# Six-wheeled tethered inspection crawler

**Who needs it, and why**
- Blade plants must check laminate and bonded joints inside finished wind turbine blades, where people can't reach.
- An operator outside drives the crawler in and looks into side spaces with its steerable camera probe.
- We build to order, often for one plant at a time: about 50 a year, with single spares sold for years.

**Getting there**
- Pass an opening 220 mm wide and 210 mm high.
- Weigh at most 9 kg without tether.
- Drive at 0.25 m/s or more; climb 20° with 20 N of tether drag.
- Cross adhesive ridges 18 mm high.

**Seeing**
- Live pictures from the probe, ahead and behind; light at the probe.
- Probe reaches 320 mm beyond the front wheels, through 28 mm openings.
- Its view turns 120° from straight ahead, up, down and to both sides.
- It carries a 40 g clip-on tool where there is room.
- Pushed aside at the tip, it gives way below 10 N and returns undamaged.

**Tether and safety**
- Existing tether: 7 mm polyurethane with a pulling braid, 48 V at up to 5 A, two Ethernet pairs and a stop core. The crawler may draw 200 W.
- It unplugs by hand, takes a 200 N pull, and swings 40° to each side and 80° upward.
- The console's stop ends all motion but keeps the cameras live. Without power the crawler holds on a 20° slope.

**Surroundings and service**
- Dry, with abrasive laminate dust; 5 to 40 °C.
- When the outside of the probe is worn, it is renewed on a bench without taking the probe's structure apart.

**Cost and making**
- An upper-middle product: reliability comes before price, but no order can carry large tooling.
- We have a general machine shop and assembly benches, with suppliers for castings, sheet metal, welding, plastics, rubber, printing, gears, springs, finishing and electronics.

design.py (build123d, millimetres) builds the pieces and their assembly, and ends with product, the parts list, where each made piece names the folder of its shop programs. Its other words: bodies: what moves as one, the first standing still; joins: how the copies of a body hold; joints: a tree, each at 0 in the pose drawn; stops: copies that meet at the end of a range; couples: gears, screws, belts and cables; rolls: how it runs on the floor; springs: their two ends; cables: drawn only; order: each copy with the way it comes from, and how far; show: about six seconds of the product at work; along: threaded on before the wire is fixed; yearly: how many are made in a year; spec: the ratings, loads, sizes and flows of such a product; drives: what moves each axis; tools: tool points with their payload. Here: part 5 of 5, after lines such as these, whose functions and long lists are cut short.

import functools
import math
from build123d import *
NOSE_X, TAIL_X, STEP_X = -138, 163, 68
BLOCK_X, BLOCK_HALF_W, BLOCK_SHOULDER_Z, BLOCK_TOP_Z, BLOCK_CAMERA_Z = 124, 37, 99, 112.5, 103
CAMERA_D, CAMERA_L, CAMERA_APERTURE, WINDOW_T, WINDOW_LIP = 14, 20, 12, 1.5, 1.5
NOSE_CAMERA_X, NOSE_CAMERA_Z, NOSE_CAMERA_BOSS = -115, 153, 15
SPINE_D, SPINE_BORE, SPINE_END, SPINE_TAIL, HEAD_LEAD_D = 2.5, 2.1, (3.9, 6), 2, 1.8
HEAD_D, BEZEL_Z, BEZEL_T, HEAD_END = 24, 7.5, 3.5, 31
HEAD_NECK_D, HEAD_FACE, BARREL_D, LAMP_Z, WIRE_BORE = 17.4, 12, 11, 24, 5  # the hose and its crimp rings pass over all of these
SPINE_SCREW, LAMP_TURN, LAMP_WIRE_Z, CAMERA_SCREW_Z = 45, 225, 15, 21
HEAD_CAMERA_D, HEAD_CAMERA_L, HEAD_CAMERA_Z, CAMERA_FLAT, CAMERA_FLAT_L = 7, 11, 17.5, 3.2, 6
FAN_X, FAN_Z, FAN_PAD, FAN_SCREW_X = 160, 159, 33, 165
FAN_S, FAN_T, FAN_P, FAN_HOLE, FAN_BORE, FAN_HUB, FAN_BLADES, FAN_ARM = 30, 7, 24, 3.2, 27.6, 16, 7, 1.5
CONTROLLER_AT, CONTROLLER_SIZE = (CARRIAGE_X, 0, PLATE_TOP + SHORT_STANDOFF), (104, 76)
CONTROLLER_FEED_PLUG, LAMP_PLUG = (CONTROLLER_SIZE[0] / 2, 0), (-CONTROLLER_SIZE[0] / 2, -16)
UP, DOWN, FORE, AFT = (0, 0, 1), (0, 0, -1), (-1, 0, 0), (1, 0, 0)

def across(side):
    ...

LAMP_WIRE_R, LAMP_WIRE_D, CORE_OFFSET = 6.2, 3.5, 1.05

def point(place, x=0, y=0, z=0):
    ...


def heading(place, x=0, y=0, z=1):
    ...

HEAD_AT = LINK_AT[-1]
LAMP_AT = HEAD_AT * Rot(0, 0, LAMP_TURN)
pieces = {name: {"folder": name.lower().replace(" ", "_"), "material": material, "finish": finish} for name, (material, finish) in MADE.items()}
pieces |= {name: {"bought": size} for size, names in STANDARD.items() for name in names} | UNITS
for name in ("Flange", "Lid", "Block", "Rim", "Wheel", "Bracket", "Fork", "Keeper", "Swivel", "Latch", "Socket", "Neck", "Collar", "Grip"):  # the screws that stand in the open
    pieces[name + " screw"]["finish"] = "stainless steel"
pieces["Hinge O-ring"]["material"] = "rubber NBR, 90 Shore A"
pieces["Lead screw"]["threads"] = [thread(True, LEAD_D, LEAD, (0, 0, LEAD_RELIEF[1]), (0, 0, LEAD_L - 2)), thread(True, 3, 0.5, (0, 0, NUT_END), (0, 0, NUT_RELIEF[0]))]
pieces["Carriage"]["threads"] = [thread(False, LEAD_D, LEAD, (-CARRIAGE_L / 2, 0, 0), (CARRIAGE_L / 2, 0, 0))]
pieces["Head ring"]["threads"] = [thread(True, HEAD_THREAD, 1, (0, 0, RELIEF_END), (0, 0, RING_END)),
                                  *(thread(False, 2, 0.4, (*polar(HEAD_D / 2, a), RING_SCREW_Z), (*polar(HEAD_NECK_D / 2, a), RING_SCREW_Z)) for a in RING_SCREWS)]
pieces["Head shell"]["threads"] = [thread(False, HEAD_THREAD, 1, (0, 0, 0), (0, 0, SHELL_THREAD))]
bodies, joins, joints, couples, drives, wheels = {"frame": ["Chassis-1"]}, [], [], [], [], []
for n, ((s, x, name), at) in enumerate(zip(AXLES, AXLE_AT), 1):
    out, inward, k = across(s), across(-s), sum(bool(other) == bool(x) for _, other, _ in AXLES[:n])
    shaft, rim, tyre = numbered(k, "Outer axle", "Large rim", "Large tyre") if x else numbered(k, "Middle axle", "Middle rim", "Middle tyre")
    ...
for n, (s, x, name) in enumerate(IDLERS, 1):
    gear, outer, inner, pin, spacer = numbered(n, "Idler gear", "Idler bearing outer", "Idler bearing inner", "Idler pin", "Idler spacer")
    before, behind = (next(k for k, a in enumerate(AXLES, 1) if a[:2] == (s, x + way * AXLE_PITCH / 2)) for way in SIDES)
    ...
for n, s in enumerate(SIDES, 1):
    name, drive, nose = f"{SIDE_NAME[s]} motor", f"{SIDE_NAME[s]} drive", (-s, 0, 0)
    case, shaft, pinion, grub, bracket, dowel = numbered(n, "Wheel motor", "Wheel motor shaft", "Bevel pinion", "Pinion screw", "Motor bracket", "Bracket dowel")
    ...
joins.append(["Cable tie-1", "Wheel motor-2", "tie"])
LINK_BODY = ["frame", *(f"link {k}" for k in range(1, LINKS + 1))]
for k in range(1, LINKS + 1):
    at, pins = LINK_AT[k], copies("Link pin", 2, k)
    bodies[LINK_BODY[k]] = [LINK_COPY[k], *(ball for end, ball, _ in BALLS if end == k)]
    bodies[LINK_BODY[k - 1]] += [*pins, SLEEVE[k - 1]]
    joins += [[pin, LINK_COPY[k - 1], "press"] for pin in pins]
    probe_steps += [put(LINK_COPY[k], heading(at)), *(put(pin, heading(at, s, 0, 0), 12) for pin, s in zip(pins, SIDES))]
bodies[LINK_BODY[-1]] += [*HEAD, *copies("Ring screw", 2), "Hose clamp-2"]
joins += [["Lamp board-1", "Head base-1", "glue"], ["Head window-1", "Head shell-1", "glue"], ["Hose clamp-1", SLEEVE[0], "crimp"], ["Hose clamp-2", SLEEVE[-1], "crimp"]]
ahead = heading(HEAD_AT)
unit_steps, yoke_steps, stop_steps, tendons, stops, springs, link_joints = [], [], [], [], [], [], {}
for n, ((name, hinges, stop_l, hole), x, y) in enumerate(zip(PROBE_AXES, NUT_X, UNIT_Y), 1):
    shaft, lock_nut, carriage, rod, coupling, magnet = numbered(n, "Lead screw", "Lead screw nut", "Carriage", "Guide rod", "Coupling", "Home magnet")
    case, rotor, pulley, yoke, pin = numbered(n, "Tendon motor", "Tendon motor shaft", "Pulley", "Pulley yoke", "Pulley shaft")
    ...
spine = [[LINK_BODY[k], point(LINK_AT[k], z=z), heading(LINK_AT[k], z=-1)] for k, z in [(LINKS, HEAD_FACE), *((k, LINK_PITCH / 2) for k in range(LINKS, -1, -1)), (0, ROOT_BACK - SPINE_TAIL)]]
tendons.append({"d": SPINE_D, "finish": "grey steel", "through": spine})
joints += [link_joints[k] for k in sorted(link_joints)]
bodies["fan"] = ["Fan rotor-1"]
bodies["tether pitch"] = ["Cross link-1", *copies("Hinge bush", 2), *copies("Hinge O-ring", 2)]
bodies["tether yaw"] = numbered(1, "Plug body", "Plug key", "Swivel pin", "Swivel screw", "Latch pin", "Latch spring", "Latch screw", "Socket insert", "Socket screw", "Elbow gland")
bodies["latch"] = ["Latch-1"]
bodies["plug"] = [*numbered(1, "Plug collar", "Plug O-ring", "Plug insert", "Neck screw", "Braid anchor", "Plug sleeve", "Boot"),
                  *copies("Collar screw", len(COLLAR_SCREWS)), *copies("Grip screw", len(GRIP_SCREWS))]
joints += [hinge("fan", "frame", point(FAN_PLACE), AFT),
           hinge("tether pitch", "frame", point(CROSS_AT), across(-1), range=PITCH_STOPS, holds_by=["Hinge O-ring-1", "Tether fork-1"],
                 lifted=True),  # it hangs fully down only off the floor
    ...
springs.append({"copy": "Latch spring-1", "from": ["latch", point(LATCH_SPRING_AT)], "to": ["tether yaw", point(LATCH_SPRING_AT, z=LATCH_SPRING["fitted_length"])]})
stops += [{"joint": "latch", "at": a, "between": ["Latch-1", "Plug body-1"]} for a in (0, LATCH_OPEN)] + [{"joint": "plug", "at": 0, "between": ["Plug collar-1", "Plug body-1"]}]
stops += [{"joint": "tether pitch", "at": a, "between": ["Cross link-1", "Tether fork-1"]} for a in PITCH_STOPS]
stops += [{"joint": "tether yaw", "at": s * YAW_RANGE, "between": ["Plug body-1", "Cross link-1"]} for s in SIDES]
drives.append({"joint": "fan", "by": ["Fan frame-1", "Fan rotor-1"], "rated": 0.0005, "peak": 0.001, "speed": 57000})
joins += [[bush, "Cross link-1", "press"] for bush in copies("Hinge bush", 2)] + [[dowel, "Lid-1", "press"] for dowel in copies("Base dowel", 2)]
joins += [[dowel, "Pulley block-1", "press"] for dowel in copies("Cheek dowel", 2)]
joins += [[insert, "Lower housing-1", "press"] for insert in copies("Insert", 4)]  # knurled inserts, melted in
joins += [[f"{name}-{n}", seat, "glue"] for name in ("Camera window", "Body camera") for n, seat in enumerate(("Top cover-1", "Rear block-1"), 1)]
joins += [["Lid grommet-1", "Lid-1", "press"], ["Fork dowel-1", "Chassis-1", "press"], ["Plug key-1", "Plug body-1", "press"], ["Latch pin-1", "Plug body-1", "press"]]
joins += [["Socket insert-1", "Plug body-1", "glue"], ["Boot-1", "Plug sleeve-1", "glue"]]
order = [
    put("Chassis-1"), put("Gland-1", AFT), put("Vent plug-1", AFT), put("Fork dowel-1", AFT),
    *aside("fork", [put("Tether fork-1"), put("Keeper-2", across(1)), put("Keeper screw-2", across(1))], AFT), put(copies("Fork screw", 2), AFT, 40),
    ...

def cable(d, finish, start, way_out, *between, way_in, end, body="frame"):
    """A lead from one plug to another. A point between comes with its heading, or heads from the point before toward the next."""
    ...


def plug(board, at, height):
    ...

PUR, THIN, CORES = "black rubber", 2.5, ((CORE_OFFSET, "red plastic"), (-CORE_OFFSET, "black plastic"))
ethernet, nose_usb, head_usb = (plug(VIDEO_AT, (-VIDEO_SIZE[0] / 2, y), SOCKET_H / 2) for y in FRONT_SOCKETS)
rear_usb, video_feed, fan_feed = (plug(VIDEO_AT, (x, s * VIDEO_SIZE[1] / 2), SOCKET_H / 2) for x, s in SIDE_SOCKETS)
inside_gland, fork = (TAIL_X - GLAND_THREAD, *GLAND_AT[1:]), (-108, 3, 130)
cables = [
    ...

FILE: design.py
    *[cable(1, colour, (FAN_X - FAN_T / 2, FAN_S / 2, FAN_Z + z), across(1), (154, 29, 159 + z), (145, 33, 160 + z), (137, 30, 160 + z), way_in=across(-1), end=Vector(fan_feed) + (0, 0, z))
      for z, colour in CORES],
    cable(THIN, PUR, (NOSE_CAMERA_X + WINDOW_T + CAMERA_L, 0, NOSE_CAMERA_Z), AFT, (10, -4, 159), way_in=AFT, end=nose_usb),
    cable(THIN, PUR, (TAIL_X - WINDOW_LIP - WINDOW_T - CAMERA_L, 0, BLOCK_CAMERA_Z), FORE, (122, -5, 107), (117, -16, 113), (115, -26, 115), (117, -35, 121),
          (122, -36, 138), (122, -34, 154), way_in=across(1), end=rear_usb),
    {"d": HEAD_LEAD_D, "finish": PUR, "through": [[LINK_BODY[-1], point(HEAD_AT, z=HEAD_CAMERA_Z), heading(HEAD_AT, z=-1)], *spine]},  # camera and lamp share one lead, in the spine
    cable(HEAD_LEAD_D, PUR, spine[-1][1], AFT, (-112, 3, 118), way_in=UP, end=fork),  # it rises between the sheaths, and forks
    cable(HEAD_LEAD_D, PUR, fork, UP, (-101, 11, 142), (-80, 17, 152), (10, 8, 159), way_in=AFT, end=head_usb),
    cable(1.6, "red plastic", fork, UP, (-105, -4, 139), way_in=AFT, end=plug(CONTROLLER_AT, LAMP_PLUG, 2)),
    *[cable(0.6, colour, point(LAMP_AT, 0.5, y, LAMP_WIRE_Z - 0.6), heading(LAMP_AT, 1, 0, 0), point(LAMP_AT, LAMP_WIRE_R - 1, y, LAMP_WIRE_Z), point(LAMP_AT, LAMP_WIRE_R, y, LAMP_WIRE_Z + 3),
            way_in=ahead, end=point(LAMP_AT, LAMP_WIRE_R, y, LAMP_Z), body=LINK_BODY[-1]) for y, colour in CORES],  # potted in the barrel's side hole
    *tendons,
]

product = {
    "name": "Six-wheeled tethered blade inspection crawler",
    "yearly": 50,
    "pieces": pieces,
    "bodies": bodies,
    "joins": joins,
    "joints": joints,
    "couples": couples,
    "drives": drives,
    "stops": stops,
    "springs": springs,
    "rolls": {"along": list(FORE), "wheels": wheels},
    "tools": [{"on": "Head shell-1", "at": point(HEAD_AT, z=HEAD_END), "payload_kg": 0.04}],
    "cables": cables,
    "order": order,
    "show": [
        {"move": {"roll": 250}, "seconds": 1.5},
        {"light": True, "move": {"fan": 1440, "root pitch": -3.5, "tip pitch": 6}, "seconds": 1},
        {"move": {"root yaw": 5.5, "tip yaw": 8, "tether yaw": 12}, "seconds": 1.1},
        {"move": {"root yaw": -5.5, "tip yaw": -8, "tip pitch": -4, "tether yaw": -12, "tether pitch": 10}, "seconds": 1.5},
        {"move": {"root pitch": 0, "root yaw": 0, "tip pitch": 0, "tip yaw": 0, "tether yaw": 0, "tether pitch": 0, "roll": 0}, "seconds": 1.4},
    ],
    "spec": {"grams": 7000, "volts": 48, "watts": 200},
}
